Subject: Reception robot with a tray

Hello,

We are a sheet-metal workshop that fits out hotel lobbies and showrooms. Our clients want a wheeled, human-shaped robot that greets visitors on a touch screen, leads them to a room and brings drinks on a tray. With the tray off, it should gesture with its arms. We would build 100 a year.

It should stand about 1.5 m tall, pass a 600 mm gap, turn on the spot inside an 800 mm circle, and weigh no more than 50 kg, so that two people can lift it. Floors are level, with door strips up to 8 mm high. It should drive at 1 m/s and stop within 0.4 m once its stop button is pressed. The screen should be landscape, at least 12 inches, and turn and nod towards the guest.

The tray carries 3 kg, holds four glasses of 80 mm side by side, sits 700 to 850 mm above the floor and comes off without tools. Spilt drinks must not reach the electrics.

Guests will lean on it. Allow 100 N down on the middle of the tray's front edge, and 50 N backward on a hand or on the top of the head. It must neither break nor fall. A moving arm must not press on anyone with more than 20 N at the hand.

We need nine hours on a charge, from a 24 V system of about 300 W at full effort. Our docks are already installed: two charging strips, one above the other, 22 mm between centres, their middle 142 mm above the floor, with a 38 kHz infrared beacon between them.

Parts and labour should come to about 5,000 euros per robot. No single mould or forming tool may cost more than 3,000 euros.

Regards

The designer's answer:

## What the lobby asks

Three cases size the robot: a guest leaning on the tray, a guest pushing the head, and a caster meeting a door strip. I allow 41 kg (402 N), with the centre of mass about 425 mm high and 10 mm behind the base's middle. These are estimates until the first robot is weighed.

## Main choices

| Question | Chosen | Rejected | Why |
|---|---|---|---|
| Driven wheels | Two, at the base's middle | Two, 170 mm further back | The tray's front corner sweeps a 700 mm circle; from the rear it would sweep about 1,010 |
| Wheel mounting | Sprung axle, unsprung casters | All wheels rigid | With the front caster on an 8 mm strip, rigid wheels would hang 4 mm above the floor |
| Tray support | Body | Hands | Leaning puts 100 N × 0.35 m = 35 N m on the shoulders, but the 20 N limit keeps them weak |
| Arm and nod drives | Worm gears with slip clutches | Spur gears with brakes | A worm holds without power; the clutch limits the force on people |
| Large shells | Vacuum-formed | Injection-moulded | A mould for a shell half a metre or more long is far above 3,000 euros |

## Getting over a door strip

Each wheel is a 140 mm hub motor, clamped in a carrier that slides 10 mm up or down on two 12 mm rods. Four springs, pressed from 56 to 38 mm at about 2.5 N/mm, give 180 N. The axle's own 6 kg or so brings the wheel load to about 239 N, which grips with 167 N at a friction of 0.7.

With a loaded tray the front caster carries about 110 N. Its 25 mm radius needs 110 × 18.3/17 = 118 N to climb 8 mm. A beam ties both carriers, so the wheels rise together and the axle stays stiff against roll.

One caster stands 207 mm ahead and two 215 mm behind. The rear bridges leave 112 mm between them, so the 100 mm wide battery slides out backward.

## A tray that people lean on

Two 10 mm stainless bars slide into acetal sockets on the waist shelf. Under 100 N at the front edge each bends with 100 × 241/2 = 12 N m, or 123 MPa; the 3 kg load adds about 19. On a front corner the same lean puts about 440 MPa on the nearer bar, or 460 with the drinks. Annealed 420 steel yields near 345 MPa and would bend, so the bars are hardened and tempered to a yield of at least 700 MPa. A finger lifts the latch under the tray.

The belly hatch behind the tray lies on a printed frame. Its lower half is a sloped gutter that drains through the lower seam.

## Arms and head

| Axis | Needed | Available |
|---|---|---|
| Each wheel | 118 N × 0.07 m / 2 = 4.1 N m on a strip | 3 N m rated, 8 peak |
| Each shoulder | 1 kg arm, 0.2 m out: 2.0 N m | 3 N m rated, slips at 4 |
| Nod | 2.3 kg head, 80 mm ahead of the axis: 1.8 N m | 3 N m rated, slips at 4 |
| Head turn | No weight to lift | 1.5 N m rated |

Disc springs press each clutch with 960 N: 2 × 960 × 0.3 × 6.9 mm = 4 N m. The head turns on a 3:1 spur pair, which a guest's hand can drive back. Its two 30 × 42 bearings stand 30 mm apart and see up to about 600 N each when the head is pushed.

Beyond the clutch, a cross pin in the shoulder housing stops the arm. With 50 N on the hand it takes about 1,000 N.

The shoulders stay off until one sensor finds the tray's socket empty and another sees free space ahead. Fully raised, the arms would sweep about 950 mm in a turn, so the controller lets the robot drive only with both arms down and at rest.

## Frame, skin and how each is made

A 50 × 50 × 2 mm steel column carries three shelves and the shoulder frame. The head push bends its foot with about 65 N m, or 11 MPa.

| Pieces | Material | Process at 100 a year | What it asks of the shape |
|---|---|---|---|
| Chassis, bridges, column, shelves | Steel S235 | Laser, bend, saw, weld | Few gauges, common bend radii |
| Deck, cheeks, spars, head brackets | Aluminium 5052 | Laser, some bent | Flat profiles |
| Carriers, housings, neck shaft | Aluminium 6061 | Milled or turned | Bearing seats reached from the ends |
| Shoulder shafts, tilt pin | 42CrMo4 | Turned, flats milled | Stepped diameters |
| Neck gear, pinion | Brass, C45 | Hobbed | Straight teeth |
| Base, skirt, torso, waist, hatch, tray | ABS | Vacuum-formed, trimmed | Draft, no undercuts |
| Sleeves | PA6 | Rotationally moulded | Closed hollow, 4 mm wall |
| Hands, shell bars, arm panels, neck covers | PA12 | Powder-printed | No tooling; hollows need a powder exit |

The workshop can make the frame itself. Forming plugs and printing avoid costly tools.

## Bought parts and wiring

Motors, casters, battery, 13.3 inch display, lidar, cameras, computers and wheel driver are bought. Two custom boards distribute power and run the arms, head and sensors. Some power-board plugs would fit each other's sockets, so they are keyed: each enters only its own.

Cables climb from the base through a grommet behind the column. The head's two leads pass a 22 mm bore in the neck, so turning only twists them. The dock strips and beacon receiver sit on the rear panel at the given heights.

## Putting it together and opening it again

1. Build casters, rods and sprung axle onto the chassis; fit the base shell.
2. Set on the deck and column; add boards, computer and harness.
3. Build shoulder and neck drives aside, then fit them, the head and the arms.
4. Close the front shell, back shells and hatch.
5. Slide in the battery, then the tray.

The shells come off with head and arms in place. The battery lid and the fuse cover have two screws each.

## Check against the brief

| Target | Verdict |
|---|---|
| About 1.5 m tall | Met: 1,500 mm, about 1,512 with the head tipped fully up |
| 600 mm gap | Met: about 525 mm |
| 800 mm turning circle | Met: about 700 mm with the arms down, the only way the controller lets it drive; fully raised they would need about 950 mm |
| 50 kg | To be weighed; estimate 41 kg |
| 8 mm strips | Met by calculation: 118 N needed, 167 N of grip |
| 1 m/s | Met: 137 rpm on 140 mm wheels |
| Stop in 0.4 m | To be tested; 0.25 m at 2 m/s², plus 0.02 m for the relay |
| Screen, turn and nod | Met: 13.3 inches; stops at 48° each way, 12° down, 22° up |
| 3 kg, four glasses, height, no tools | Met: about 385 mm of flat width, rim at 759 mm, finger latch |
| Spills | Not yet met: speakers, sounder and tray range sensor sit behind open holes in hatch and skirt. They need membranes and a window, which aren't in the model yet; then to be tested |
| 100 N on the tray | Met in the bars by calculation, even at a corner: about 460 of 700 MPa; sockets, shelf and glued joints to be tested, at the corner too. It doesn't fall: 100 N × 111 mm = 11 N m against 402 N × 202 mm = 81 N m |
| 50 N on a hand | Stop pin holds: 1,000 N at 7.8 mm from the shaft bends it with about 365 MPa, and hardened steel bears over 1,000; its slot in the housing, the printed hand and its inserts to be tested. No tipping: 50 N × 0.75 m = 37 N m against about 68 |
| 50 N on the head | Close to the limit when free to roll, to be tested; missed with blocked wheels. Column at 11 of 235 MPa; head brackets and neck joints to be tested |
| 20 N at the hand | To be tested; about 17 N near the cuff, arm weight included |
| Nine hours | To be tested; 480 Wh allows 53 W on average, and the electronics take about 42. Relays, converter losses and driving have still to be added up; above 11 W they call for a larger battery |
| 24 V, about 300 W | 24 V met; about 305 W with the wheels at their limit and the head's motors at their rated power. Both arms would make it 335 W, but they rest while it drives |
| Dock | Met: strips 22 mm apart, middle at 142 mm |
| 5,000 euros | Not costed; bought drives, few metal gauges and stock sections serve it, but quotes and labour hours must be summed before release |
| 3,000 euros per tool | Not costed; formed shells and printed parts serve it, but forming plugs and the sleeves' moulds have yet to be quoted |

The head push is the main weakness. At standstill the driver holds each wheel with 1 N m, so the robot rolls away at about 29 N. If the wheels are blocked, 50 N tips it with 50 × 1.5 = 75 N m. At the worst caster position its weight resists with 402 N × 190 mm = 76 N m, but leaning on the springs cuts that to about 68. The remedy is a longer base, and a skirt that follows it so that the floor sensor under the rear hem still sees past: rear casters 60 mm further back give 402 N × 250 mm = 100 N m, about 94 on the springs. A strip then takes about 129 N, still within the grip. How chassis, shells, dock panel and battery lid follow the casters has still to be worked out.

There is no parking brake, so a switched-off robot rolls on a ramp. The lobby floors are level; on a ramp it must be carried or strapped down, and a yellow label on the back of the base says so.

## Not yet safe against a push, a spill or a ramp

The longer base and its skirt, and the membranes and window against spills, are not in the model below, and hold up its release. On a ramp the label is the only guard against rolling away. That stays open: it needs a parking brake, unless the buyer confirms that no ramp lies on its way. The rule that it drives only with both arms down is software, and must be in before it gestures.

design.py (build123d, millimetres) builds the pieces and their assembly, and ends with product, the parts list, where each made piece names the folder of its shop programs. Its other words: bodies: what moves as one, the first standing still; joins: how the copies of a body hold; joints: a tree, each at 0 in the pose drawn; stops: copies that meet at the end of a range; couples: gears, screws, belts and cables; rolls: how it runs on the floor; springs: their two ends; cables: drawn only; order: each copy with the way it comes from, and how far; show: about six seconds of the product at work; along: threaded on before the wire is fixed; limbs: a latch, tab or flap that bends as part of its piece; carries: the load of its use; yearly: how many are made in a year; spec: the ratings, loads, sizes and flows of such a product; drives: what moves each axis; tools: tool points with their payload. Part 1 of 5:

FILE: design.py
"""Reception robot with a tray. It faces -y; its left is +x."""
import math
from bisect import bisect
from functools import cache
from itertools import accumulate

from build123d import *


# Stock
THIN, SHEET, PLATE, THICK = 1.9, 2.66, 4.76, 7.94  # metal gauges
BEND_R = {THIN: 2.5, SHEET: 3.2, PLATE: 6}  # inside radii
WALL, TRIM, GLUE = 3, 2, 0.2  # shells, trim strips and the glue line between them
SEAM_GAP, TACK = 0.3, 0.1  # between shells, and the glue line on base, band and tray
CLEAR = {3: 3.4, 4: 4.5, 5: 5.5, 6: 6.6}  # clearance holes by screw size
PILOT = 2.3  # for 2.9 tapping screws
LIGHT_PRESS, PRESS, PUSH = 0.01, 0.02, 0.02  # interference of bearings and pins, and the play of a push fit
CLINCH_HOLE = {3: 4.2, 4: 5.4}  # for self-clinching standoffs and nuts
LEAD = 0.5  # lead-in chamfers
DRAFT = 1.5
FRONT, BACK = -1, 1
LEFT, RIGHT = 1, -1

# Skirt and torso. Rows: z, half width, front y, back y, fullness in front, fullness behind
SEAM_Y = 48  # front and back shells meet here
BODY = [(170, 244, -251, 252, 2.55, 2.1), (230, 232, -235, 240, 2.55, 2.1), (290, 219, -219, 228, 2.55, 2.1),
        (390, 197, -194, 209, 2.55, 2.1), (490, 178, -167, 191, 2.6, 2.1), (580, 163, -142, 175, 2.7, 2.1),
        (675, 149, -115, 161, 2.8, 2.2), (765, 137, -92, 150, 2.85, 2.3), (845, 126, -75, 143, 2.9, 2.4),
        (910, 120, -63, 139, 2.9, 2.5), (965, 119, -54, 138, 2.95, 2.6), (1010, 123, -47, 138, 3.05, 2.8),
        (1045, 129, -41, 139, 3.15, 3), (1075, 135, -36, 140, 3.2, 3.2), (1105, 141, -30, 140, 3.2, 3.2),
        (1135, 148, -22, 140, 3.1, 3), (1160, 151, -14, 139, 3.05, 2.7), (1180, 150, -5, 136, 3, 2.4),
        (1194, 144, 3, 130, 2.9, 2.2), (1203, 135, 11, 122, 2.7, 2.1), (1208, 120, 17, 114, 2.5, 2.1),
        (1211, 98, 22, 105, 2.4, 2.1), (1214, 72, 27, 95, 2.3, 2.1), (1216, 48, 32, 85, 2.2, 2.1)]
HEM_Z = 188
# The V band's edges, seen along y: x, z from the middle outward
BAND_TOP = {FRONT: [(0, 476), (32, 482), (61, 501), (86, 533), (104, 571), (119, 610), (131, 648), (139, 678), (145, 708), (150, 740)],
            BACK: [(0, 476), (45, 482), (82, 503), (108, 540), (124, 590), (135, 645), (145, 708), (150, 740)]}
BAND_LOW = {FRONT: [(0, 424), (36, 431), (69, 453), (93, 486), (111, 522), (126, 557), (137, 591), (145, 626), (150, 660), (154, 700)],
            BACK: [(0, 424), (52, 430), (97, 452), (128, 490), (143, 540), (147, 600), (150, 660), (154, 700)]}
BAND_Z, BAND_LAP = 410, 9  # the band runs on under skirt and torso
# Strips lap each side seam from inside. They are glued to front and back in turn, so that neither edge can pass the other: shell, z from and to
STRIPS = {"Hem strip": ("Skirt back", 192, 288), "Skirt strip": ("Skirt front", 290, 408), "Hip strip": ("Band back", 412, 558),
          "Waist strip": ("Band front", 560, 706), "Flank strip": ("Torso back", 736, 888), "Chest strip": ("Torso front", 890, 1050)}
STRIP_LAP, STRIP_T, STRIP_CROWN = 12, 3, 0.6
HATCH_W, HATCH_Z, HATCH_R, HATCH_GAP = 218, (570, 843), 60, 0.6
NOTCH_W, NOTCH_H = 20, 5
LEDGE, LEDGE_DEPTH = 10, 8  # the hatch's seat laps shell and hatch by LEDGE each, and ends so far under the skin
GUTTER_Y, GUTTER_SLOPE, GUTTER_T, DRAIN_W = (-140, -66), 14, 2.5, 12  # it leads what is spilt out through the lower seam
FUSE_AT, FUSE_WAY, FUSE_SCREWS, FUSE_SEAT = (-140, 278), (90, 100, 14), (-180, -102), 4.5  # the way to the fuses in the back skirt: x, z; size and radius
FUSE_LAP = (8, 4)  # its frame laps skirt and cover by so much
GRILLE_X, GRILLE_Z, GRILLE_PITCH, GRILLE_D = 26, 675, 4.6, 2
SOUNDER_Z, SOUNDER_PITCH, SOUNDER_D = 293, 3.5, 1.6
SONAR_Z, SONAR_D, SONAR_HOLE = 388, 27, 22
DEPTH_Z, DEPTH_SIZE, DEPTH_PITCH = 528, (20, 70), 24
STATUS_Z, STATUS_SIZE = 1044, (5, 17)
LENS_Z, LENS_D, LENS_HOLE = 1133, 37, 25
BIB_W, BIB_Z, BIB_R, BIB_T, BIB_BEVEL = 152, 1165, 15, 3.5, (6, 2.5)
COLLAR_Z = {FRONT: 1224, BACK: 1219}
STOP_Z, STOP_HOLE = 900, 36
# Four range sensors look down through the slit under the hem: side, x
FLOOR_SENSORS, FLOOR_SENSOR, FLOOR_SEAT_Z = [(FRONT, 170), (FRONT, 0), (FRONT, -170), (BACK, 0)], (36, 13, 8), 206
FLOOR_LENS = Location((0, -13, -16), (43, 0, 0))  # from the skirt's skin: 6 to 50 degrees downward, the floor from 0.16 to 1.8 m

# Base. Rows: z, half width, half length
BASE = [(10, 257, 263), (40, 255.5, 261.5), (70, 254, 260), (100, 252, 258), (135, 247, 253), (166, 241, 246), (180, 238, 242)]
BASE_N = 2.45
RIM_Z, SHELL_Z = (32, 67), (36, 166)
RIM_SCREW_Z, RIM_SCREW_PITCH, RIM_WASHER = 50, 100, (4.3, 12, 1)
REAR_SCREW_X = 170
DOORWAY, CASTER_ARCH = (132, 116), (300, 53)  # notches in the back of the base, for the battery and for the casters' swing: width, top
LAMP_Z, LAMP_SIZE = 96, (50, 14)
RAMP_LABEL, RAMP_LABEL_AT = (60, 40, 0.3), (130, 94)  # on the back, beside the battery lid: x, z
ARCH = [(0, 146), (36, 139), (64, 117), (82, 90), (98, 73), (122, 68.5)]  # y, z
CAP_W, CAP_Z = 138, (73, 136)

# Arms. Rows: z, inner x, outer x, front y, back y, fullness
SHOULDER_Z, SHOULDER_X, RING_SIZE, RING_T = 1138, 134, (41, 68), 3
RING_BACK = 60  # behind the seam the ring is wider
ARM_X = 139
SLEEVE_T = 4
SLEEVE = [(735, 185, 267, -102, 12, 2.2), (790, 182, 261, -79, 31, 2.2), (840, 179, 256, -56, 48, 2.2), (880, 177, 251, -39, 61, 2.2),
          (920, 173, 245, -22, 73, 2.2), (960, 170, 240, -4, 86, 2.2), (995, 167, 234, 9, 94, 2.2), (1030, 161, 227, 15, 96, 2.2),
          (1060, 152, 220, 17, 96, 2.2), (1090, 136, 213, 16, 94, 2.2), (1120, 119, 205, 16, 91, 2.2), (1145, 109, 196, 18, 87, 2.2),
          (1165, 106, 185, 23, 80, 2.15), (1179, 109, 172, 30, 72, 2.1), (1187, 115, 157, 37, 64, 2), (1190, 123, 138, 44, 57, 2)]
CUFF_AT, CUFF_TILT, CUFF_L, CUFF_T = (221, -18, 800), 27, 18, 2
PAD_T = 3
CAP_X, CAP_LOW, CAP_R = 162, 1065, 36
PANEL_X, PANEL_SPAN, PANEL_R = (232, 214), (25, 160), 32  # front edge at both ends; along the forearm from the cuff
ELBOW_AT, ELBOW_SIZE, ELBOW_TURN = (208, 85, 983), (22.5, 30), 15  # the pad faces backward, and so far outward
# Hand and thumb, in the cuff's frame. Rows: distance from the cuff, inner, outer, back, front, fullness
WRIST = (21, 29)
PALM = [(-8, -20, 20, -27, 28, 2), (10, -21, 21, -31, 31, 2), (28, -22, 19, -39, 32, 2.1), (48, -23, 15, -43, 27, 2.2), (70, -25, 10, -43, 22, 2.3),
        (92, -27, 5, -36, 24, 2.3), (112, -29, 0, -24, 29, 2.2), (126, -30, -5, -12, 30, 2.1), (134, -28, -9, -2, 28, 2), (139, -24, -14, 7, 22, 2), (140, -21, -17, 12, 18, 2)]
THUMB_AT, THUMB_TURN, THUMB_BLEND = (-1, -2, 22), (-61, -7), 5
THUMB = [(0, -13, 13, -17, 17, 2), (16, -16, 16, -21, 24, 2), (34, -16, 16, -19, 23, 2), (52, -15, 14, -16, 18, 2), (68, -13, 13, -14, 15, 2),
         (82, -12, 12, -13, 13, 2), (93, -10, 10, -11, 11, 2), (100, -6, 6, -7, 7, 2), (102, -2, 2, -2, 2, 2)]

# Neck and head
NECK_Y, NECK_R, NECK_WALL, NECK_GAP, NECK_Z = 68, 55, 2.5, 1.5, 1204
TILT_Y, TILT_Z, BARREL_R = 86, 1335, 35
LEAN = 13.5
HEAD_W, HEAD_H, HEAD_R, HEAD_T = 364, 250, 24, 26
PIVOT_DROP, PIVOT_DEPTH = 20, 101  # of the tilt axis, from the middle of the glass

# Tray
TRAY_W, TRAY_Y, TRAY_Z, TRAY_R, TRAY_DRAFT = 402, (-303, -72), (729, 759), 35, 3
HOLLOW_W, HOLLOW_Y = 224, -106
BAR_X, BAR_Z, BAR_D = 70, 720, 10
CONSOLE_W, CONSOLE_Y, CONSOLE_H = 78, (-230, -109), 17
CONSOLE_Z = TRAY_Z[0] - TACK
CONSOLE_NOSE, BAR_Y, BAR_GROOVE = 15, (-200, 16), (7.7, 2, 9)  # groove: diameter, width, from the end
LATCH_Y, LATCH_Z, LATCH_T, LATCH_W, LATCH_PAD = (-148, -116, -66), 718.4, 2.8, (26, 7), (30, 40)  # root, neck and tip; arm and nose
CATCH_Z, CATCH_D, BARB, LATCH_LIFT = 723, 12, 3.4, 3.2  # the barb drops behind the waist shelf's flange; a finger lifts it so many degrees
TRAY_SENSOR, TRAY_SENSOR_Y = (8, 30), -41  # M8 x 1, at the socket's mouth
TRAY_RANGE_Z, TRAY_RANGE_D = 738, 12  # a range sensor behind the tray's rear wall watches it leave

# Chassis and wheels
FLOOR_Z, CHASSIS_INSET, TAB = 39, 3.6, (20, 19)
EDGE_BREAK = 0.3  # of the chassis plate's lower edges, which a hand meets when it lifts the robot
TRACK, WHEEL_D, WHEEL_W = 340, 140, 45
AXLE_D, AXLE_FLATS, NIP = 15, 12, 0.3  # the hub motor's axle stands NIP out of its slot, so that the clamp squeezes it
GUIDE_X, GUIDE_Y, GUIDE_D, TRAVEL = 120, 40, 12, 10
GUIDE_FIT, SPIGOT, GUIDE_WASHER = 0.01, (9, 3), (6.4, 17, 3)  # the rods are ground g6, and stand in reamed holes
BEAM_W = 50  # a beam ties the carriers: the wheels rise together over a sill, but stand rigid against roll
CARRIER, CARRIER_Z, CLAMP_PITCH = (30, 112, 62), (WHEEL_D - AXLE_FLATS) / 2 + NIP, 32
AXLE_WAY = (98, 52)  # inner x and width of the notch through which axle and clamp come out below
SLEEVE_COLLAR, COLLAR_T = 24, 4  # the springs' upper seat
BUSH_D, BUSH_L = 21, 57  # LM12LUU, in an H7 seat
# Four springs of 2.5 N/mm press with 180 N: the wheels carry 55 % of the weight, and push the casters over a sill of 10; stiffer in pitch than the weight's overturning
SPRING_D, SPRING_WIRE, SPRING_L, SPRING_FREE, SPRING_COILS = 21, 1.8, 38, 56, 6
CASTERS = [(0, -207, 180), (106, 215, 0), (-106, 215, 0)]  # x, y, turn of the bridge; the rear two
CASTER_D, CASTER_W, CASTER_H, CASTER_TRAIL, CASTER_HOLE = 50, 38, 70, 15, 88
BRIDGE_Y, BRIDGE_EYE = (-34, 2), 30  # the legs stand inboard of the stem
CASTER_FLATS = 24  # of the hexagon on the stem
POSTS, POST_D, POST_NECK = [(180, 92), (-180, 92)], 20, 16
DROPS, DROP_D = [(hand * x, y) for x, y in ((80, -225), (58, 243), (205, -110)) for hand in (LEFT, RIGHT)], 12  # M12 x 1, outside casters and wheels
BATTERY, BATTERY_Y, BATTERY_PLUG_Z = (100, 260, 75), -15, 50  # it slides in from behind, on the chassis plate and between the casters
BATTERY_POST, STOP_POST_X = (12, 66), 30  # two padded posts stop it in front, two take the lid's screws
BATTERY_LID, LID_SCREW, PRONG, PRONG_X, PRONG_Z = (144, 119), (58, 234, 98), (20, 30), 36, (48, 108)  # the lid's width and top; its two prongs press the battery home
FOAM, FOAM_GAP = (80, 20, 7), 5
STRAP_W, STRAP_PITCH, STRAP_Y = 25, 132, (-90, 60)
LIDAR, LIDAR_Y, LIDAR_PITCH, LIDAR_SLIDE = (50, 66), -165, 40, 39  # it slides back off its strap and leaves by the battery's opening
RISER, RISER_D = (0, 150), 46  # where the harness leaves the base
DOCK, DOCK_Y, DOCK_Z, DOCK_HOLES = (184, 44), 265, 142, (26, 32)
ISOLATOR, ISOLATOR_X, ISOLATOR_D, ISOLATOR_STEP = (19, 22, 38), -112, 12, 16  # its neck is M12 x 1; it stands on a step of the panel, clear of the dock
CONTACT, CONTACT_PITCH, CONTACT_SCREWS = (96, 12), 22, 84
SWITCH_X, SWITCH_D, STOP_D, LED_D = 70, 16, 22, 10  # M16 x 1 and M22 x 1 panel threads
BEACON = (6, 12)  # the receiver for the dock's infrared beacon

# Frame
DECK_Z, DECK_HALF, DECK_SIDE = 191, 208, (-95, 132)
DECK_TOP = DECK_Z + PLATE
COLUMN, COLUMN_WALL, COLUMN_Y, FOOT, FOOT_PITCH, GUSSET = 50, 2, 55, 120, 96, 70
SHELF_Z, WAIST_Z, CHEST_Z = 326, 710, 1016  # upper faces
SHELF_HALF, WAIST_HALF, CHEST_HALF, WAYS, WAY_D = 98, 92, 103, [(50, 66), (-50, 66)], 38  # cable ways beside the column
# Bars glued into the shells: side, z, x of the two screws, y of the frame's flange. A straight driver passes the rear flanges to the front screws
BARS = {"hem front": (FRONT, 226, 90, -205), "hem back": (BACK, 226, 70, 200), "skirt front": (FRONT, 346, 86, -176),
        "skirt back": (BACK, 346, 66, 188), "waist back": (BACK, 732, 40, 130), "chest front": (FRONT, 986, 46, -32),
        "chest back": (BACK, 986, 20, 118), "hatch": (FRONT, 741, 32, -80)}
BAR_H, BAR_T, BOSS_D, HEAD_HOLE, SEAT, INSERT_D, INSERT_L, FLANGE_EDGE = 18, 4, 13, 9, 4, 5, 8, 12
HATCH_SCREW_Z, HATCH_SCREW_X = BARS["hatch"][1:3]
DRIVER, DRIVER_Y, DRIVER_PITCH = (150, 97, 31), -62, (138, 70)
RESISTOR, RESISTOR_AT, RESISTOR_FEET = (16, 50, 16), (-160, -75), [(12, 20), (-12, -20)]
COMPUTER, COMPUTER_Y, COMPUTER_PITCH = (126, 126, 46), -66, (140, 90)
POWER_BOARD, CONTROL_BOARD, BOARD_T, BOARD_EDGE, SPACER, STANDOFF = (150, 100, -12), (150, 76, 0), 1.6, 4, 15, 10  # length, width, y of the middle
POWER_AT, CONTROL_AT = Plane((-142, 52, DECK_TOP + SPACER), x_dir=(0, -1, 0)), Plane((0, 132, SHELF_Z - THIN + STANDOFF), x_dir=(1, 0, 0))
SOCKET, SOCKET_Y, SOCKET_SCREWS = (35, 100, 20), -28, [(-11, -30), (11, 30)]
SOCKET_BORE, SOCKET_MOUTH = BAR_D + 0.2, (11.5, 14)  # the mouth's diameter and depth: the O-ring passes the sensor's hole unsqueezed
SOCKET_RAMP, SOCKET_BLEND = 18, 2  # the O-ring's lead-in to ISO 3601-2: degrees, and its radius into the bore
SPEAKER, SPEAKER_Y, SOUNDER, SOUNDER_Y = (38, 14), -101, (38, 12), -207
DEPTH_SEAT, DEPTH_SCREWS, DEPTH_LENS, DEPTH_CAMERA = 13, 35, 11, (25, 72, 22)

# Shoulder and neck drives
HOUSING_X, FRAME_Y, FRAME_TOP = 97, (14, 100), 1178  # the shoulder frame's outer faces
GEARBOX, GEARBOX_DROP, GEARBOX_PITCH, WORM_OFFSET, MOTOR = (46, 32), 35, 33, 7, (31, 67)
DRIVE_D, DRIVE_FLAT, OUTPUT = 10, 4, (18, 31.6)  # the gearmotor's hollow shaft: round in the shoulders, a D in the neck
# Slip clutches guard the three worms. Five disc springs DIN 2093 A16, pressed from 6.25 to 5, put 960 N on dry bronze: they slip at 4 N m
DISC, DISC_COUNT, DISC_STACK, LINING, STUD_D = (8.2, 16, 0.9), 5, 5, 1, 8
STUD_L, STUD_THREAD = 16, 12.5  # a lock nut sets each clutch against a torque wrench, and takes up its wear
WASHER_T, WASHER_FLATS = 4.5, 8.2  # hardened and ground; 2.1 N m press each of two flats with 110 MPa
CLUTCH_PLATE_D, CLUTCH_ARM, CLUTCH_WAY = 26, 16, 20  # the tilt clutch's plate reaches forward to the head's left ear; a socket reaches its nut
MAGNET, SENSOR, SENSOR_GAP, BRACKET_T = (8, 2.5), (12, 20, 6), 1.5, 3  # absolute angle sensors, on the link's side of each clutch
SHOULDER_STOPS, SHOULDER_PIN, STOP_SLOT, STOP_SLOT_Z = (-20, 70), (6, 24), 8, 17.5  # a cross pin runs in a quarter turn of the housing
ANVIL_WAY = 8  # holes across from that pin, one for each arm's hanging pose, let an anvil back the shaft while the pin is pressed
TILT_STOPS, TILT_STOP_R = (-12, 22), 16.5  # a pin in the cheek runs in a notch of the hub
HOUSING, HOUSING_FLANGE, RING_SCREW = (36, 34), (64, 6), 27
SHOULDER_BEARING, NECK_BEARING, TILT_BEARING, CLUTCH_BEARING = (15, 28, 7), (30, 42, 7), (8, 22, 7), (10, 22, 6)  # 6902, 6806, 608, 6900
TILT_SEAT = TILT_BEARING[1] - LIGHT_PRESS
SHOULDER_CLIP, NECK_CLIP = (14.3, 1), (28.6, 1.5)  # DIN 471 groove and ring thickness
HUB_D, HUB_T, HUB_PITCH, PILOT_D, ACCESS_D = 38, 6, 20, 12, 40
ARM_SPACER = (4.3, 8)  # the arm screws clamp the spar on steel, through the sleeve
SPAR_W, SPAR_X, SPAR_KNEES, SPAR_ELBOW, STUB, HAND_SCREWS = 24, 212, (1110, 988), (52, 966), 60, (33, 51)
NECK_HOUSING, NECK_FLANGE = (50, 37), (76, 5)
PAN_STOP, PAN_STOP_R, PAN_PIN, PAN_PIN_DROP = 48, 32.5, (5, 16), 9  # a pin under the gear meets the heads of the housing's two front screws
NECK_SCREW_TURN = math.radians(PAN_STOP) + 2 * math.asin((PAN_PIN[0] + 7) / 4 / PAN_STOP_R)
NECK_PITCH = (2 * PAN_STOP_R * math.sin(NECK_SCREW_TURN), 2 * PAN_STOP_R * math.cos(NECK_SCREW_TURN))
MODULE, GEAR_TEETH, PINION_TEETH, BACKLASH, GEAR_W, GEAR_Z, PINION_TURN = 1, 78, 26, 0.1, 8, 1188, 30
PINION_HUB, PAN_MOTOR, PAN_SHAFT, PAN_BOSS = (16, 7), (37, 72), (6, 21), (12, 5)  # spur gears: a hand on the head turns the motor back
PAN_PITCH, PAN_OFFSET, PAN_LEDGE = 31, 7, (150, 114)  # the motor's screw circle lies off its shaft; width and rear edge of its seat
TABLE_D, TABLE_T, GEAR_SEAT, NECK_BORE, CHEEK_PITCH = 64, 6, 33.5, 22, 28
TABLE_Z = GEAR_Z + GEAR_W + TABLE_T
CHEEK_X, CHEEK_THREAD = GEARBOX[1] / 2, 10
COVER_SCREWS = [(82, 1262), (82, 1284)]  # y, z
TILT_HUB_D, TILT_HUB_X, TILT_HUB_PITCH, TILT_SHIM = 38, 25, 22, (8.1, 12, 1.5)
EAR_X, EAR_W, VESA = 33, 32, 75  # VESA 75
GLASS, GLASS_T, DISPLAY = (358, 244), 2, (312, 198, 12)
CARRIER_DEPTH = GLASS_T + DISPLAY[2] + THIN
RIM_WALL, HEAD_LUG, HEAD_SCREWS = 10, (328, 116), [(353, 140), (180, 239)]  # pitches of four holes each
BACK_T, BACK_RISE, BACK_SLOPE = 2.4, 12, 25
MIC_X, VENT_Y, PORT_D, PORT_MOUTH, PORT_DEPTH = (-145, -50, 50, 145), (-20, 88), 3, 7, 14
HEAD_PC, HEAD_PC_X, HEAD_PC_PITCH = (72, 100), 98, (62, 90)
NOSE_R, NOSE_W, NOSE_SPAN, NOSE_WAY = 50, 26, (-52, 58), 16  # the head's leads leave the neck by a nose that is round about the tilt axis
COWL_H, COWL_GAP, HEAD_WAY, HEAD_WAY_Y = 52, 1, (18, 44), -73  # a cowl on the head rides on that nose, and covers its opening at every tilt
HEAD_SOCKETS, HEAD_SOCKET, HEAD_PLUG = [(-14, 96), (14, 96)], (8, 10, 14), (10, 32, 6)  # in the chest plate, M8 x 1 to IEC 61076-2-104
# Plugs on the two boards: x, y on the board. On the power board each plug is keyed to its own socket
POWER_PLUGS = {"battery": (-53, 28), "contacts": (-6, 31), "socket": (16, 31), "switch": (36, 31), "stop": (52, 31), "sense": (68, -3),
               "brake": (-67, -22), "driver": (-53, -28), "control": (-16, -31), "computer": (21, -31), "head": (52, -31),
               "button": (-12, -54), "halt": (0, -54), "permit": (55, -54)}
CONTROL_PLUGS = {"supply": (42, 31), "shoulder left": (23, 31), "pan": (2, 31), "tilt": (-17, 31), "shoulder right": (-37, 31),
                 "drop 1": (45, -32), "drop 3": (35, -32), "computer": (24, -32), "sonar": (12, -32), "sounder": (2, -32), "status": (-6, -32),
                 "lamp": (-14, -32), "can": (-24, -32), "drop 4": (-35, -32), "drop 2": (-45, -32), "drop 5": (56, -32), "drop 6": (-56, -32),
                 "tray": (67, -16), "floor front": (67, -2), "sense": (67, 12), "beacon": (-67, -16), "floor back": (-67, 12),
                 "permit": (-67, -2), "tray range": (58, 31)}


# ---------------------------------------------------------------- sculpted bodies
def smooth(rows, parts):
    """The rows, with more between them, on smooth curves through the given ones."""
    steps = [math.hypot(b[0] - a[0], max(abs(v - u) for u, v in zip(a[1:5], b[1:5]))) for a, b in zip(rows, rows[1:])]
    rates = [[(v - u) / h for u, v in zip(a, b)] for a, b, h in zip(rows, rows[1:], steps)]
    inner = [[(p * k + q * h) / (h + k) for p, q in zip(a, b)] for a, b, h, k in zip(rates, rates[1:], steps, steps[1:])]
    slopes = [rates[0], *inner, rates[-1]]
    return [tuple((1 + 2 * t) * (1 - t) ** 2 * a + t * (1 - t) ** 2 * h * p + t * t * (3 - 2 * t) * b + t * t * (t - 1) * h * q
                  for a, b, p, q in zip(rows[k], rows[k + 1], slopes[k], slopes[k + 1]))
            for k, h in enumerate(steps) for t in (i / parts for i in range(parts))] + [tuple(rows[-1])]


def row_at(rows, z):
    fine = smooth(rows, 16)
    k = bisect([r[0] for r in fine], z)
    a, b = fine[k - 1], fine[k]
    return tuple(u + (v - u) * (z - a[0]) / (b[0] - a[0]) for u, v in zip(a, b))


def oval(row, count=32):
    """Points round a closed section: z, x0, x1, y0, y1 and its fullness (2 is an ellipse)."""
    z, x0, x1, y0, y1, n = row
    points = []
    for k in range(count):
        c, s = -math.cos(2 * math.pi * k / count), -math.sin(2 * math.pi * k / count)
        r = (abs(c) ** n + abs(s) ** n) ** (1 / n)
        points.append(Vector((x0 + x1) / 2 + (x1 - x0) / 2 * c / r, (y0 + y1) / 2 + (y1 - y0) / 2 * s / r, z))
    return points


def arch(row, side, count=24, past=16):
    """Points round the front or the back of a body section. It has draft, and runs on past the seam."""
    z, half, front, back, n_front, n_back = row
    depth, n = (SEAM_Y - front, n_front) if side == FRONT else (back - SEAM_Y, n_back)
    start, points = -math.atan(past / depth), []
    for k in range(count + 1):
        turn = start + (math.pi - 2 * start) * k / count
        c, s = math.cos(turn), math.sin(turn)
        r = (abs(c) ** n + max(s, 0) ** n) ** (1 / n)
        rise = depth * s / r
        points.append(Vector((half - rise * math.tan(math.radians(DRAFT))) * c / r * side, SEAM_Y + side * rise, z))
    return points


def lofted(grid, grow, closed=True):
    """The solid through a grid of points, grown (or shrunk) square to its surface."""
    wires, last, count = [], len(grid) - 1, len(grid[0])
    for i, row in enumerate(grid):
        below, above, points = grid[max(i - 1, 0)], grid[min(i + 1, last)], []
        for j, p in enumerate(row):
            a, b = ((j - 1) % count, (j + 1) % count) if closed else (max(j - 1, 0), min(j + 1, count - 1))
            up = sum((d.normalized() for d in (p - below[j], above[j] - p) if d.length), Vector())
            points.append(p + (row[b] - row[a]).cross(up).normalized() * grow)
        if i in (0, last):
            points = [Vector(p.X, p.Y, sum(q.Z for q in points) / count) for p in points]
        curve = Edge.make_spline(points, periodic=closed, parameters=list(range(count + closed)))
        wires.append(Wire([curve] if closed else [curve, Edge.make_line(points[-1], points[0])]))
    return Solid.make_loft(wires)


@cache
def body(side, grow=0):
    return lofted([arch(row, side) for row in smooth(BODY, 2)], grow, closed=False)


@cache
def base(grow=0):
    return lofted([oval((z, -x, x, -y, y, BASE_N), 48) for z, x, y in smooth(BASE, 2)], grow)


@cache
def sleeve(grow=0):
    return lofted([oval(row, 24) for row in smooth(SLEEVE, 2)], grow)


def on_body(side, x, z):
    """The plane that touches skirt or torso at x, z. Its z points out of the robot, its y upward."""
    def spot(x, z):
        _, half, front, back, n_front, n_back = row_at(BODY, z)
        depth, n = (SEAM_Y - front, n_front) if side == FRONT else (back - SEAM_Y, n_back)
        rise = depth
        for _ in range(5):
            rise = depth * (1 - abs(x / (half - rise * math.tan(math.radians(DRAFT)))) ** n) ** (1 / n)
        return Vector(x, SEAM_Y + side * rise, z)
    across = spot(x - side, z) - spot(x + side, z)
    return Plane(spot(x, z), x_dir=across, z_dir=across.cross(spot(x, z + 1) - spot(x, z - 1)))


def skin_frame(side, outer, inner, count=96):
    """A frame through the skin, between two outlines seen along y. Its edges stand square to the skin, so that none runs out thin."""
    rims = []
    for outline, heights in ((outer, (WALL, -2 * LEDGE_DEPTH)), (inner, (-2 * LEDGE_DEPTH, WALL))):
        planes = [on_body(side, p.X, p.Z) for p in outline.wire().positions([k / count for k in range(count)])]
        rims += [Edge.make_spline([plane.offset(z).origin for plane in planes], periodic=True, parameters=list(range(count + 1))) for z in heights]
    return Solid(Shell([Face.make_surface_from_curves(a, b) for a, b in zip(rims, rims[1:] + rims[:1])]))


def on_base(quarter, offset, z):
    """The plane that touches the base shell, offset from the middle of its front (0), left (1), back (2) or right (3)."""
    def spot(offset, z):
        _, x, y = row_at(BASE, z)
        wide, deep = (y, x) if quarter % 2 else (x, y)
        return Vector(offset, -deep * (1 - abs(offset / wide) ** BASE_N) ** (1 / BASE_N), z).rotate(Axis.Z, 90 * quarter)
    across = spot(offset + 1, z) - spot(offset - 1, z)
    return Plane(spot(offset, z), x_dir=across, z_dir=across.cross(spot(offset, z + 1) - spot(offset, z - 1)))


def slab(x=(-400, 400), y=(-400, 400), z=(0, 1600)):
    """All that lies between these limits."""
    (x0, x1), (y0, y1), (z0, z1) = sorted(x), sorted(y), sorted(z)
    return Solid.make_box(x1 - x0, y1 - y0, z1 - z0, Plane((x0, y0, z0)))


SEAM = Plane.XZ.offset(-SEAM_Y)  # sketches on it have the robot's x and z
CUFF = Plane(CUFF_AT, x_dir=(1, 0, 0), z_dir=Vector(0, 0, -1).rotate(Axis.X, -CUFF_TILT))
HEAD = Plane((0, TILT_Y, TILT_Z), x_dir=(1, 0, 0), z_dir=Vector(0, -1, 0).rotate(Axis.X, -LEAN))
HEAD = Plane(HEAD.from_local_coords((0, PIVOT_DROP, PIVOT_DEPTH)), x_dir=HEAD.x_dir, z_dir=HEAD.z_dir)


# ---------------------------------------------------------------- skirt and torso
def above(points, shift=0):
    """The room above a V that is given from its middle outward."""
    limb = [(x - shift * x / points[-1][0], z + shift) for x, z in points]
    with BuildSketch(SEAM) as outline:
        with BuildLine():
            Spline(*[(-x, z) for x, z in limb[:0:-1]], *limb)
            (x, z), top = limb[-1], 1300
            Polyline((x, z), (x + 50, z), (x + 50, top), (-x - 50, top), (-x - 50, z), (-x, z))
        make_face()
    return outline.sketch


def hexagon_holes():
    return [(SOUNDER_PITCH * math.sqrt(3) / 2 * i, SOUNDER_Z + SOUNDER_PITCH * (j + i / 2)) for i in range(-4, 5) for j in range(-4, 5) if abs(i + j) < 5]


def grille_holes():
    return [(side * GRILLE_X + GRILLE_PITCH * i, GRILLE_Z + GRILLE_PITCH * (j - 0.5)) for side in (LEFT, RIGHT)
            for i in range(-3, 4) for j in range(-3, 5) if abs(i) + abs(j - 0.5) < 6]


def screw_ways(side, *bars):
    """Where the screws of these bars pass a back shell: x, z."""
    return [(hand * BARS[bar][2], BARS[bar][1]) for bar in bars if side == BACK for hand in (LEFT, RIGHT)]


def hatch_outline(grow=0):
    with BuildSketch(SEAM) as outline:
        with Locations((0, sum(HATCH_Z) / 2)):
            RectangleRounded(HATCH_W + 2 * grow, HATCH_Z[1] - HATCH_Z[0] + 2 * grow, HATCH_R + grow)
    return outline.sketch


def hatch_notch():
    with BuildSketch(SEAM) as outline:
        with Locations((0, HATCH_Z[1])):
            RectangleRounded(NOTCH_W, 2 * NOTCH_H, 2.5)
    return outline.sketch


def fuse_way(grow=0):
    with BuildSketch(SEAM) as outline:
        with Locations(FUSE_AT):
            RectangleRounded(FUSE_WAY[0] + 2 * grow, FUSE_WAY[1] + 2 * grow, FUSE_WAY[2] + grow)
    return outline.sketch


def front_openings():
    with BuildSketch(SEAM) as outline:
        with Locations((0, DEPTH_Z)):
            RectangleRounded(*DEPTH_SIZE, 5)
        with Locations((0, STATUS_Z)):
            SlotOverall(STATUS_SIZE[1], STATUS_SIZE[0], rotation=90)
    return outline.sketch


def neck_notch():
    with BuildSketch(SEAM) as outline:
        with Locations((0, NECK_Z + 14)):
            RectangleRounded(2 * (NECK_R + NECK_GAP + 1), 50, 12)
    return outline.sketch


def side_room(side, low, high):
    """The room of a front or back shell between these heights."""
    return slab(y=(SEAM_Y + side * SEAM_GAP / 2, 400 * side), z=(low, high))


def skirt(side):
    with BuildPart() as part:
        add(body(side) & side_room(side, HEM_Z, 750))
        add(body(side, -WALL), mode=Mode.SUBTRACT)
        extrude(above(BAND_LOW[side]), 400, both=True, mode=Mode.SUBTRACT)
        with BuildSketch(SEAM) as holes:
            if side == FRONT:
                with Locations(hexagon_holes()):
                    Circle(SOUNDER_D / 2)
            else:
                with Locations(screw_ways(side, "hem back", "skirt back")):
                    Circle(HEAD_HOLE / 2)
        extrude(holes.sketch, 400, both=True, mode=Mode.SUBTRACT)
        if side == FRONT:
            with Locations(on_body(side, 0, SONAR_Z)):
                Cylinder(SONAR_HOLE / 2, 20, mode=Mode.SUBTRACT)
        else:
            extrude(fuse_way(HATCH_GAP), -400, mode=Mode.SUBTRACT)
    return part.part


def torso(side):
    with BuildPart() as part:
        add(body(side) & side_room(side, 440, 1215))
        add(body(side, -WALL), mode=Mode.SUBTRACT)
        extrude(above(BAND_TOP[side]), 400, both=True, mode=Mode.INTERSECT)
        for hand in (LEFT, RIGHT):
            add(slab(x=(hand * SHOULDER_X, hand * 200), z=(1000, 1300)), mode=Mode.SUBTRACT)
        extrude(neck_notch(), 400, both=True, mode=Mode.SUBTRACT)
        if side == FRONT:
            extrude(hatch_outline(HATCH_GAP) + hatch_notch() + front_openings(), 400, both=True, mode=Mode.SUBTRACT)
        else:
            with BuildSketch(SEAM):
                with Locations(screw_ways(side, "waist back", "chest back")):
                    Circle(HEAD_HOLE / 2)
            extrude(amount=-400, mode=Mode.SUBTRACT)
        with Locations(on_body(side, 0, LENS_Z if side == FRONT else STOP_Z)):
            Cylinder((LENS_HOLE if side == FRONT else STOP_HOLE) / 2, 20, mode=Mode.SUBTRACT)
    return part.part


def band(side):
    """The grey waist shell. It joins skirt and torso, and shows between them."""
    with BuildPart() as part:
        add(body(side, -WALL - TACK) & side_room(side, BAND_Z, 745))  # one wall deeper than flush
        add(body(side, -WALL - TACK - TRIM), mode=Mode.SUBTRACT)
        extrude(above(BAND_TOP[side], BAND_LAP), 400, both=True, mode=Mode.SUBTRACT)
    return part.part


def collar(side):
    hole = NECK_R + NECK_GAP
    with BuildPart() as part:
        add(body(side, GLUE + BIB_T))
        with BuildSketch(SEAM):
            with Locations((0, BIB_Z + 50)):
                RectangleRounded(BIB_W, 100, BIB_R)
        extrude(amount=-200 * side, mode=Mode.INTERSECT)
        skin, = part.faces().filter_by(GeomType.BSPLINE)
        chamfer(skin.edges().sort_by(Axis.Z)[:5], *BIB_BEVEL, reference=skin)
        with BuildPart():
            with BuildSketch(Plane.XY.offset(NECK_Z - 8)):
                with Locations((0, NECK_Y)):
                    Circle(hole + WALL)
            extrude(amount=COLLAR_Z[side] - NECK_Z + 8)
            add(slab(y=(SEAM_Y, 400 * side)), mode=Mode.INTERSECT)
        add(body(side, GLUE), mode=Mode.SUBTRACT)
        with BuildSketch(Plane.XY.offset(BIB_Z)):
            with Locations((0, NECK_Y)):
                Circle(hole)
                if side == BACK:  # it slides on from behind
                    Rectangle(2 * hole, 40, align=(Align.CENTER, Align.MAX))
        extrude(amount=80, mode=Mode.SUBTRACT)
    return part.part


def make_skirt_front():
    return skirt(FRONT)


def make_skirt_back():
    return skirt(BACK)


def make_torso_front():
    return torso(FRONT)


def make_torso_back():
    return torso(BACK)


def make_band_front():
    return band(FRONT)


def make_band_back():
    return band(BACK)


def make_collar_front():
    return collar(FRONT)


def make_collar_back():
    return collar(BACK)


def hatch_holes():
    """x, z, diameter: the tray's two bars and its latch, and the two screws and the range sensor behind the tray."""
    return ([(x, BAR_Z, CONSOLE_NOSE + 1) for x in (BAR_X, 0, -BAR_X)] + [(hand * HATCH_SCREW_X, HATCH_SCREW_Z, HEAD_HOLE) for hand in (LEFT, RIGHT)]
            + [(0, TRAY_RANGE_Z, TRAY_RANGE_D)])


def make_hatch():
    with BuildPart() as part:
        add(body(FRONT))
        extrude(hatch_outline(), 400, mode=Mode.INTERSECT)
        add(body(FRONT, -WALL), mode=Mode.SUBTRACT)
        with BuildSketch(SEAM):
            with Locations(grille_holes()):
                Circle(GRILLE_D / 2)
            for x, z, d in hatch_holes():
                with Locations((x, z)):
                    Circle(d / 2)
        extrude(amount=400, mode=Mode.SUBTRACT)
    return part.part


def hatch_ledge(low, high):
    """The frame behind the hatch's opening, between these heights. The hatch lies on it all round."""
    with BuildPart() as part:
        add(skin_frame(FRONT, hatch_outline(LEDGE), hatch_outline(-LEDGE)))
        add(slab(z=(low, high)), mode=Mode.INTERSECT)
        add(body(FRONT, -WALL - GLUE), mode=Mode.INTERSECT)
        add(body(FRONT, -LEDGE_DEPTH), mode=Mode.SUBTRACT)
    return part.part


def make_hatch_seat():
    return hatch_ledge(sum(HATCH_Z) / 2 + TACK, HATCH_Z[1] + 2 * LEDGE)


def make_hatch_gutter():
    (front, back), behind_band = GUTTER_Y, -WALL - TACK - TRIM - GLUE
    with BuildPart() as trough:
        section = (hatch_outline(HATCH_GAP + GUTTER_T) - hatch_outline(HATCH_GAP)) & slab(z=(0, HATCH_Z[0] + HATCH_R))
        extrude(section.moved(Location((0, front - SEAM_Y, 0))), 100, dir=Vector(0, 1, 0).rotate(Axis.X, GUTTER_SLOPE))
        add(slab(y=(-400, back)), mode=Mode.INTERSECT)
        add(body(FRONT, 1.5 - LEDGE_DEPTH), mode=Mode.INTERSECT)
    with BuildPart() as band_room:
        add(slab(y=(-200, 0), z=(HATCH_Z[0] - 2 * LEDGE, sum(HATCH_Z) / 2)))
        extrude(above(BAND_TOP[FRONT], BAND_LAP + LEAD), 400, mode=Mode.SUBTRACT)
        add(body(FRONT, behind_band), mode=Mode.SUBTRACT)
    with BuildPart() as part:
        add(hatch_ledge(HATCH_Z[0] - 2 * LEDGE, sum(HATCH_Z) / 2 - TACK))
        add(band_room.part, mode=Mode.SUBTRACT)
        add(slab(x=(-DRAIN_W / 2, DRAIN_W / 2), y=(-400, front + LEDGE), z=(HATCH_Z[0] - HATCH_GAP, HATCH_Z[1])), mode=Mode.SUBTRACT)
        add(trough.part)  # its floor runs into the drain at full thickness
        with BuildSketch(SEAM):  # clear of the depth camera's bezel
            with Locations((0, DEPTH_Z)):
                Rectangle(DEPTH_SCREWS + 11, DEPTH_SIZE[1] + 2)
        extrude(amount=400, mode=Mode.SUBTRACT)
    return part.part


def fuse_screws():
    return [on_body(BACK, x, FUSE_AT[1]) for x in FUSE_SCREWS]


def make_fuse_cover():
    with BuildPart() as part:
        extrude(fuse_way(), -400)
        add(body(BACK), mode=Mode.INTERSECT)
        add(body(BACK, -WALL), mode=Mode.SUBTRACT)
        with Locations(*[plane.offset(-FUSE_SEAT) for plane in fuse_screws()]):
            Cylinder(HEAD_HOLE / 2, WALL, align=(Align.CENTER, Align.CENTER, Align.MIN))
            Cylinder(CLEAR[4] / 2, 20, mode=Mode.SUBTRACT)
    return part.part


def make_fuse_frame():
    with BuildPart() as part:
        add(skin_frame(BACK, fuse_way(FUSE_LAP[0]), fuse_way(-FUSE_LAP[1])))
        add(body(BACK, -WALL - GLUE), mode=Mode.INTERSECT)
        add(body(BACK, -WALL - GLUE - BAR_T), mode=Mode.SUBTRACT)
        with Locations(*[plane.offset(-FUSE_SEAT) for plane in fuse_screws()]):
            Cylinder(BOSS_D / 2, INSERT_L + 3, align=(Align.CENTER, Align.CENTER, Align.MAX))
            Cylinder(BOSS_D / 2 + 1, WALL, align=(Align.CENTER, Align.CENTER, Align.MIN), mode=Mode.SUBTRACT)
            Hole(INSERT_D / 2, INSERT_L + 1)
    return part.part


def seam_strip(name):
    """The left one, with the seam at y = 0. Its edges are eased, and lead the other shell on."""
    shell, low, high = STRIPS[name]
    depth = WALL + TACK + (GLUE + TRIM) * shell.startswith("Band")
    with BuildPart() as part:
        for z in (low + (high - low) * k / 8 for k in range(9)):
            half = row_at(BODY, z)[1]
            x = half - depth * math.hypot(1, row_at(BODY, z + 1)[1] - half)
            edge = [(x - STRIP_CROWN, STRIP_LAP - 2), (x - STRIP_T / 2, STRIP_LAP), (x - STRIP_T, STRIP_LAP)]
            with BuildSketch(Plane.XY.offset(z)):
                Polygon((x, 0), *edge, *[(a, -b) for a, b in edge[::-1]], align=None)
        loft()
    return part.part


def make_hem_strip():
    return seam_strip("Hem strip")


def make_skirt_strip():
    return seam_strip("Skirt strip")


def make_hip_strip():
    return seam_strip("Hip strip")


def make_waist_strip():
    return seam_strip("Waist strip")


def make_flank_strip():
    return seam_strip("Flank strip")


def make_chest_strip():
    return seam_strip("Chest strip")


# ---------------------------------------------------------------- base shells
def rim_screws():
    """The planes of the eleven screws round the rim, on the base shell."""
    return [on_base(quarter, offset, RIM_SCREW_Z) for quarter in range(4)
            for offset in ((-REAR_SCREW_X, REAR_SCREW_X) if quarter == 2 else (-RIM_SCREW_PITCH, 0, RIM_SCREW_PITCH))]


def dock_holes():
    """x, diameter: where the switch, the charging socket, the contacts' leads and the isolator pass the base shell."""
    small, large = DOCK_HOLES
    return [(SWITCH_X, small), (-SWITCH_X, small), (0, large), (ISOLATOR_X, large)]


def rear_notch(width, top):
    return slab(x=(-width / 2, width / 2), y=(150, 400), z=(0, top))


def make_base_shell():
    with BuildPart() as part:
        add(base() & slab(z=(SHELL_Z[0], SHELL_Z[1] - TACK)))
        add(base(-WALL), mode=Mode.SUBTRACT)
        with Locations(*rim_screws()):
            Cylinder(CLEAR[4] / 2, 12, mode=Mode.SUBTRACT)
        with Locations(on_base(0, 0, LAMP_Z)):
            Cylinder(LED_D / 2, 12, mode=Mode.SUBTRACT)
        for x, d in dock_holes():
            with Locations(facing(BACK, x, DOCK_Y, DOCK_Z)):
                Hole(d / 2, 50)
        add([rear_notch(*DOORWAY), rear_notch(*CASTER_ARCH)], mode=Mode.SUBTRACT)
    return part.part


def make_base_rim():
    with BuildPart() as part:
        add(base(TACK + WALL) & slab(z=RIM_Z))
        add(base(TACK), mode=Mode.SUBTRACT)
        with Locations(*rim_screws()):
            Cylinder(CLEAR[4] / 2, 12, mode=Mode.SUBTRACT)
        add([rear_notch(BATTERY_LID[0] + 2 * HATCH_GAP, BATTERY_LID[1]), rear_notch(*CASTER_ARCH)], mode=Mode.SUBTRACT)
    return part.part


def plan(z, inset):
    """The base's outline at that height, drawn in by inset."""
    _, x, y = row_at(BASE, z)
    with BuildSketch() as outline:
        with BuildLine():
            Spline(*oval((0, inset - x, x - inset, inset - y, y - inset, BASE_N), 48), periodic=True)
        make_face()
    return outline.sketch


def guides():
    return [(hand * GUIDE_X, side * GUIDE_Y) for hand in (LEFT, RIGHT) for side in (FRONT, BACK)]


def make_base_lid():
    with BuildPart() as part:
        with BuildSketch():
            add(plan(SHELL_Z[1], 0.3))
            with Locations(POSTS):  # it rests on their shoulders
                Circle(POST_NECK / 2 + 0.5, mode=Mode.SUBTRACT)
            with Locations(guides()):
                Circle(SLEEVE_COLLAR / 2 + 2, mode=Mode.SUBTRACT)
            with Locations((0, LIDAR_Y + LIDAR_SLIDE / 2)):
                SlotCenterToCenter(LIDAR_SLIDE, LIDAR[0], rotation=90, mode=Mode.SUBTRACT)
            with Locations(RISER):
                Circle(RISER_D / 2, mode=Mode.SUBTRACT)
        extrude(amount=WALL)
    return part.part


def cap_outline(grow):
    with BuildSketch(Plane.YZ) as outline:
        with BuildLine():
            low, top = CAP_Z
            ThreePointArc((-CAP_W / 2, low), (0, top), (CAP_W / 2, low))
            Line((-CAP_W / 2, low), (CAP_W / 2, low))
        make_face()
        fillet(outline.vertices(), 9)
        if grow:
            offset(amount=grow)
    return outline.sketch

def make_wheel_arch():
    with BuildPart() as part:
        add(base(GLUE + WALL))
        with BuildSketch(Plane.YZ):
            with BuildLine():
                Spline(*ARCH, tangents=[(1, 0), (1, 0)])
                (y, z), low = ARCH[-1], RIM_Z[1] + SEAM_GAP
                Polyline((y, z), (y, low), (0, low))
                mirror(about=Plane.YZ)
            make_face()
        extrude(amount=300, dir=(1, 0, 0), mode=Mode.INTERSECT)
        add(base(TACK), mode=Mode.SUBTRACT)
        extrude(cap_outline(GLUE), 300, dir=(1, 0, 0), mode=Mode.SUBTRACT)
    return part.part


def make_wheel_cap():
    with BuildPart() as part:
        add(base(GLUE + WALL))
        extrude(cap_outline(0), 300, dir=(1, 0, 0), mode=Mode.INTERSECT)
        add(base(TACK), mode=Mode.SUBTRACT)
    return part.part


def make_ramp_label():
    x, z = RAMP_LABEL_AT
    with BuildPart() as part:
        add(base(TACK + RAMP_LABEL[2]))
        with BuildSketch(facing(BACK, x, 0, z)):
            RectangleRounded(*RAMP_LABEL[:2], 4)
        extrude(amount=400, mode=Mode.INTERSECT)
        add(base(TACK), mode=Mode.SUBTRACT)
    return part.part


def make_base_lens():
    with BuildPart() as part:
        with BuildSketch():
            SlotOverall(*LAMP_SIZE)
        extrude(amount=1.5)
    return part.part


def make_status_lens():
    with BuildPart() as part:
        with BuildSketch():
            SlotOverall(STATUS_SIZE[1] - GLUE, STATUS_SIZE[0] - GLUE, rotation=90)
        extrude(amount=6)
    return part.part


# ---------------------------------------------------------------- arms (the left one; the right is mirrored)
def handed(shape, hand):
    with BuildPart() as part:
        add(shape if hand == LEFT else shape.mirror(Plane.YZ))
    return part.part


def forearm(start, end):
    """The room between two planes parallel to the cuff, measured up the arm from it."""
    return CUFF.location * slab(z=(-start, -end), x=(-150, 150), y=(-400, 200))


SHOULDER = Plane((ARM_X, SEAM_Y, SHOULDER_Z), x_dir=Vector(0, 1, 0).rotate(Axis.X, SHOULDER_STOPS[1]), z_dir=(1, 0, 0))


@cache
def left_sleeve():
    with BuildPart() as part:
        add(sleeve() & slab(x=(ARM_X, 400)) & forearm(CUFF_L, 600))
        add(sleeve(-SLEEVE_T) & slab(x=(ARM_X + SLEEVE_T, 400)), mode=Mode.SUBTRACT)
        with BuildSketch(SHOULDER):
            Circle(PILOT_D / 2 + 0.25)
            with GridLocations(HUB_PITCH, HUB_PITCH, 2, 2):
                Circle((ARM_SPACER[1] + TACK) / 2)
        extrude(amount=SLEEVE_T, mode=Mode.SUBTRACT)
        with BuildSketch(SHOULDER.offset(20)):  # for the driver, under the cap
            Circle(ACCESS_D / 2)
        extrude(amount=80, mode=Mode.SUBTRACT)
    return part.part


def pad(outline, reach):
    """A raised panel on the sleeve, inside an outline."""
    with BuildPart() as part:
        add(sleeve(GLUE + PAD_T))
        extrude(outline, reach, both=True, mode=Mode.INTERSECT)
        add(sleeve(GLUE), mode=Mode.SUBTRACT)
    return part.part


@cache
def left_cap():
    with BuildSketch(SEAM) as outline:
        with Locations((CAP_X, CAP_LOW)):
            RectangleRounded(200, 200, CAP_R, align=Align.MIN)
    with BuildPart() as part:
        add(pad(outline.sketch, 100))
        add(sleeve(PAD_T / 2) & slab(x=(0, CAP_X + 28), z=(CAP_LOW - 5, SHOULDER_Z)), mode=Mode.SUBTRACT)  # eased, so that it slides on
    return part.part


@cache
def left_panel():
    with BuildSketch(Plane((0, *CUFF_AT[1:]), x_dir=(1, 0, 0), z_dir=CUFF.y_dir)) as outline:
        low, high = PANEL_SPAN
        Polygon((PANEL_X[0], low), (330, low), (330, high), (PANEL_X[1], high), align=None)
        fillet(outline.vertices(), PANEL_R)
    return pad(outline.sketch, 100)


@cache
def left_elbow():
    with BuildSketch(Plane(Location(ELBOW_AT, (90, -ELBOW_TURN, 0)))) as outline:
        Ellipse(*ELBOW_SIZE)
    return pad(outline.sketch, 20)


def wrist(grow):
    with BuildSketch(CUFF) as outline:
        Ellipse(WRIST[0] + grow, WRIST[1] + grow)
    return outline.sketch


@cache
def left_cuff_band():
    with BuildPart() as part:
        add(sleeve(0.6) & forearm(CUFF_T, CUFF_L - 0.1))
        add(sleeve(-SLEEVE_T - 0.8) & forearm(CUFF_L - 1, CUFF_L + 5))  # spigot
        add(sleeve(-SLEEVE_T - 2.6) & forearm(CUFF_T + TRIM, CUFF_L + 6), mode=Mode.SUBTRACT)
        extrude(wrist(GLUE), -10, mode=Mode.SUBTRACT)
    return part.part


@cache
def left_cuff():
    with BuildPart() as part:
        add(sleeve(-0.4) & forearm(0, CUFF_T))
        extrude(wrist(GLUE), -10, mode=Mode.SUBTRACT)
    return part.part


# ---------------------------------------------------------------- neck and head
def neck_body(inset):
    """The neck's outer shape, drawn in by inset: round behind, flat in front, a barrel with a nose on top."""
    pivot, r, lean = Vector(TILT_Y, TILT_Z), BARREL_R - inset, Vector(-1, 0).rotate(Axis.Z, -LEAN)
    front, back = pivot + lean * r, pivot + Vector(1, 0).rotate(Axis.Z, 5) * r
    low = NECK_Z - inset
    with BuildPart() as part:
        with BuildSketch(Plane.YZ):
            with BuildLine():
                ThreePointArc(front, pivot + Vector(0, r), back)
                Polyline(back, (back.X + (back.Y - low) * math.tan(math.radians(5)), low), (front.X - (front.Y - low) * math.tan(math.radians(LEAN)), low), front)
            make_face()
        extrude(amount=NECK_R, both=True)
        with Locations((0, NECK_Y, TILT_Z)):
            Cylinder(NECK_R - inset, 400, mode=Mode.INTERSECT)
        with BuildSketch(Plane.YZ):
            with BuildLine():
                chin, tip, brow = (pivot + lean.rotate(Axis.Z, -turn) * (NOSE_R - inset) for turn in (NOSE_SPAN[0], 0, NOSE_SPAN[1]))
                ThreePointArc(chin, tip, brow)
                Polyline(brow, pivot + lean.rotate(Axis.Z, -NOSE_SPAN[1] - 45) * (r - 1), pivot, chin)
            make_face()
        extrude(amount=NOSE_W / 2 - inset, both=True)
    return part.part


# ---------------------------------------------------------------- tray
def tray_body(inset):
    """The tray's outer shape, drawn in by inset. It is open at z = 0."""
    with BuildPart() as part:
        with BuildSketch() as outline:
            with BuildLine():
                (front, back), x = TRAY_Y, TRAY_W / 2
                Polyline((HOLLOW_W / 2, back), (x, back), (x, front), (-x, front), (-x, back), (-HOLLOW_W / 2, back))
                ThreePointArc((-HOLLOW_W / 2, back), (0, HOLLOW_Y), (HOLLOW_W / 2, back))
            make_face()
            fillet(outline.vertices(), TRAY_R)
            if inset:
                offset(amount=-inset)
        extrude(amount=TRAY_Z[1] - TRAY_Z[0] - inset, dir=(0, 0, -1), taper=TRAY_DRAFT)
        fillet(part.faces().sort_by(Axis.Z)[0].edges(), 7 - inset)
    return part.part


def make_tray():
    with BuildPart() as part:
        add(tray_body(0))
        add(tray_body(WALL), mode=Mode.SUBTRACT)
    return part.part


def make_tray_console():
    front, back = CONSOLE_Y
    along_bar = Plane((0, SOCKET_Y - SOCKET[1] / 2, BAR_Z - CONSOLE_Z), z_dir=(0, -1, 0))
    with BuildPart() as part:
        with BuildSketch():
            with Locations((0, (front + back) / 2)):
                RectangleRounded(CONSOLE_W, back - front, 12)
        extrude(amount=CONSOLE_H, dir=(0, 0, -1), taper=10)
        with BuildSketch():  # pockets beside the bar
            with Locations((0, (front + back) / 2)), GridLocations(41, 56, 2, 2):
                RectangleRounded(25, 52, 6)
        extrude(amount=-(CONSOLE_H - 2.5), mode=Mode.SUBTRACT)
        with BuildSketch(along_bar):  # the nose that stops on the socket
            Circle(CONSOLE_NOSE / 2)
        extrude(amount=along_bar.origin.Y - back + 4)
        with BuildSketch(along_bar):
            Circle(BAR_D / 2 + 0.1)
        extrude(amount=along_bar.origin.Y - BAR_Y[0], mode=Mode.SUBTRACT)
    return part.part


def turned(*profile):
    """The half section of a round piece, from its corners: diameter, z."""
    with BuildSketch(Plane.XZ) as section:
        with BuildLine():
            Polyline(*[(d / 2, z) for d, z in profile], close=True)
        make_face()
    return section.sketch


def make_tray_bar():
    length, (d, width, at), end = BAR_Y[1] - BAR_Y[0], BAR_GROOVE, BAR_D - 2 * LEAD
    with BuildPart() as part:
        revolve(turned((0, 0), (BAR_D - 2, 0), (BAR_D, 2), (BAR_D, at - width / 2), (d, at - width / 2), (d, at + width / 2), (BAR_D, at + width / 2),
                       (BAR_D, length - LEAD), (end, length), (0, length)), Axis.Z)
    return part.part


SOCKET_LEAD = (SOCKET_MOUTH[0] - SOCKET_BORE) / 2 / math.tan(math.radians(SOCKET_RAMP))


def make_tray_socket():
    """Its screws fit either way round, so both ends lead the O-ring in."""
    end, (mouth, depth) = SOCKET[1] / 2, SOCKET_MOUTH
    with BuildPart() as part:
        Box(*SOCKET)
        with BuildSketch() as bore:
            Polygon((0, -end), (mouth / 2 + LEAD, -end), (mouth / 2, LEAD - end), (mouth / 2, depth - end), (SOCKET_BORE / 2, depth + SOCKET_LEAD - end),
                    (SOCKET_BORE / 2, end - SOCKET_LEAD), (mouth / 2, end), (0, end), align=None)
            fillet(bore.vertices().group_by(Axis.X)[1], SOCKET_BLEND)
        revolve(axis=Axis.Y, mode=Mode.SUBTRACT)
        with Locations(SOCKET_SCREWS):
            Hole(CLEAR[4] / 2)
        with Locations(Plane((-SOCKET[0] / 2, TRAY_SENSOR_Y, 0), z_dir=(-1, 0, 0))):
            Hole(TRAY_SENSOR[0] / 2, SOCKET[0] / 2)
    return part.part


def make_tray_latch():
    (root, neck, tip), (arm, nose), top = LATCH_Y, LATCH_W, LATCH_Z + LATCH_T
    catch = BARS["hatch"][3] + PLATE + LEAD
    with BuildPart() as part:
        with BuildSketch(Plane.YZ):
            Polygon((root, LATCH_Z), (catch, LATCH_Z), (catch, LATCH_Z - BARB), (catch + 1.5, LATCH_Z - BARB), (tip, LATCH_Z + LEAD), (tip, top), (root, top), align=None)
            with Locations((neck - 4, LATCH_Z)):  # a ridge for the finger
                Circle(2.5)
        extrude(amount=arm, both=True)
        with BuildSketch(Plane.XY.offset(top)):
            side = [(arm / 2, root), (arm / 2, neck), (nose / 2, neck + 8), (nose / 2, tip)]
            Polygon(*side, *[(-x, y) for x, y in side[::-1]], align=None)
        extrude(amount=-10, mode=Mode.INTERSECT)
        with BuildSketch(Plane.XY.offset(LATCH_Z)):
            with Locations((0, root)):
                RectangleRounded(*LATCH_PAD, 4, align=(Align.CENTER, Align.MAX))
        extrude(amount=CONSOLE_Z - LATCH_Z)
    return part.part


# ---------------------------------------------------------------- hands, spars and rings
def hand_screws():
    """The planes of the two screws that hold the left hand, on its stub; z points toward the body."""
    return [Plane((SPAR_X + PLATE / 2, *tuple(CUFF.from_local_coords((0, 0, -h)))[1:]), z_dir=(-1, 0, 0)) for h in HAND_SCREWS]


@cache
def left_hand():
    thumb, outside = CUFF.location * Location(THUMB_AT, (*THUMB_TURN, 0)), forearm(-200, 0)
    with BuildPart() as part:
        add(CUFF.location * lofted([oval(row, 16) for row in smooth(PALM, 4)], 0) & outside)
        add(thumb * lofted([oval(row, 12) for row in smooth(THUMB, 4)], 0) & outside)
        fillet(part.edges(Select.NEW), THUMB_BLEND)
        extrude(wrist(-1), -CUFF_T - TRIM - 1)
        with BuildSketch(CUFF):  # the stub inside the sleeve
            with Locations((SPAR_X + PLATE / 2 - CUFF_AT[0], 0)):
                Rectangle(INSERT_L + 4, SPAR_W, align=(Align.MIN, Align.CENTER))
        extrude(amount=-STUB)
        add(CUFF.location * lofted([oval(row, 16) for row in smooth(PALM[:-2], 4)[3:]], -2.5), mode=Mode.SUBTRACT)
        with Locations(CUFF), Locations((12, 0, 0)):
            Cylinder(5, 20, mode=Mode.SUBTRACT)  # lets the powder out
        with Locations(*hand_screws()):
            Cylinder(INSERT_D / 2, 2 * (INSERT_L + 1), mode=Mode.SUBTRACT)
    return part.part


def bent(plane, t, *points):
    """The section of a bent strip of thickness t, from the corners of its middle line."""
    with BuildSketch(plane) as section:
        with BuildLine():
            FilletPolyline(*points, radius=BEND_R[t] + t / 2)
        trace(line_width=t)
    return section.sketch


@cache
def left_spar():
    top, end = ARM_X + SLEEVE_T + PLATE / 2, hand_screws()[0].origin
    with BuildPart() as part:
        extrude(bent(SEAM, PLATE, (top, 1170), (top, SPAR_KNEES[0]), (SPAR_X, SPAR_KNEES[1]), (SPAR_X, CUFF_AT[2])), 120, both=True)
        with BuildSketch(Plane.YZ):
            with Locations((SEAM_Y, SHOULDER_Z)):
                Circle(HUB_D / 2)
            with Locations((SPAR_ELBOW[0], (SHOULDER_Z + SPAR_ELBOW[1]) / 2)):
                Rectangle(SPAR_W, SHOULDER_Z - SPAR_ELBOW[1])
            low, high = Vector(end.Y, end.Z), Vector(SPAR_ELBOW)
            with Locations((low + high) / 2):
                SlotCenterToCenter((high - low).length, SPAR_W, rotation=math.degrees(math.atan2(high.Y - low.Y, high.X - low.X)))
        extrude(amount=300, mode=Mode.INTERSECT)
        with Locations(SHOULDER):
            Cylinder(PILOT_D / 2 + 0.15, 20, mode=Mode.SUBTRACT)
            with GridLocations(HUB_PITCH, HUB_PITCH, 2, 2):
                Cylinder(CLEAR[4] / 2, 20, mode=Mode.SUBTRACT)
        with Locations(*hand_screws()):
            Cylinder(CLEAR[4] / 2, 20, mode=Mode.SUBTRACT)
    return part.part


RING_LEG = SHOULDER_X + GLUE - HOUSING_X - HOUSING_FLANGE[1]
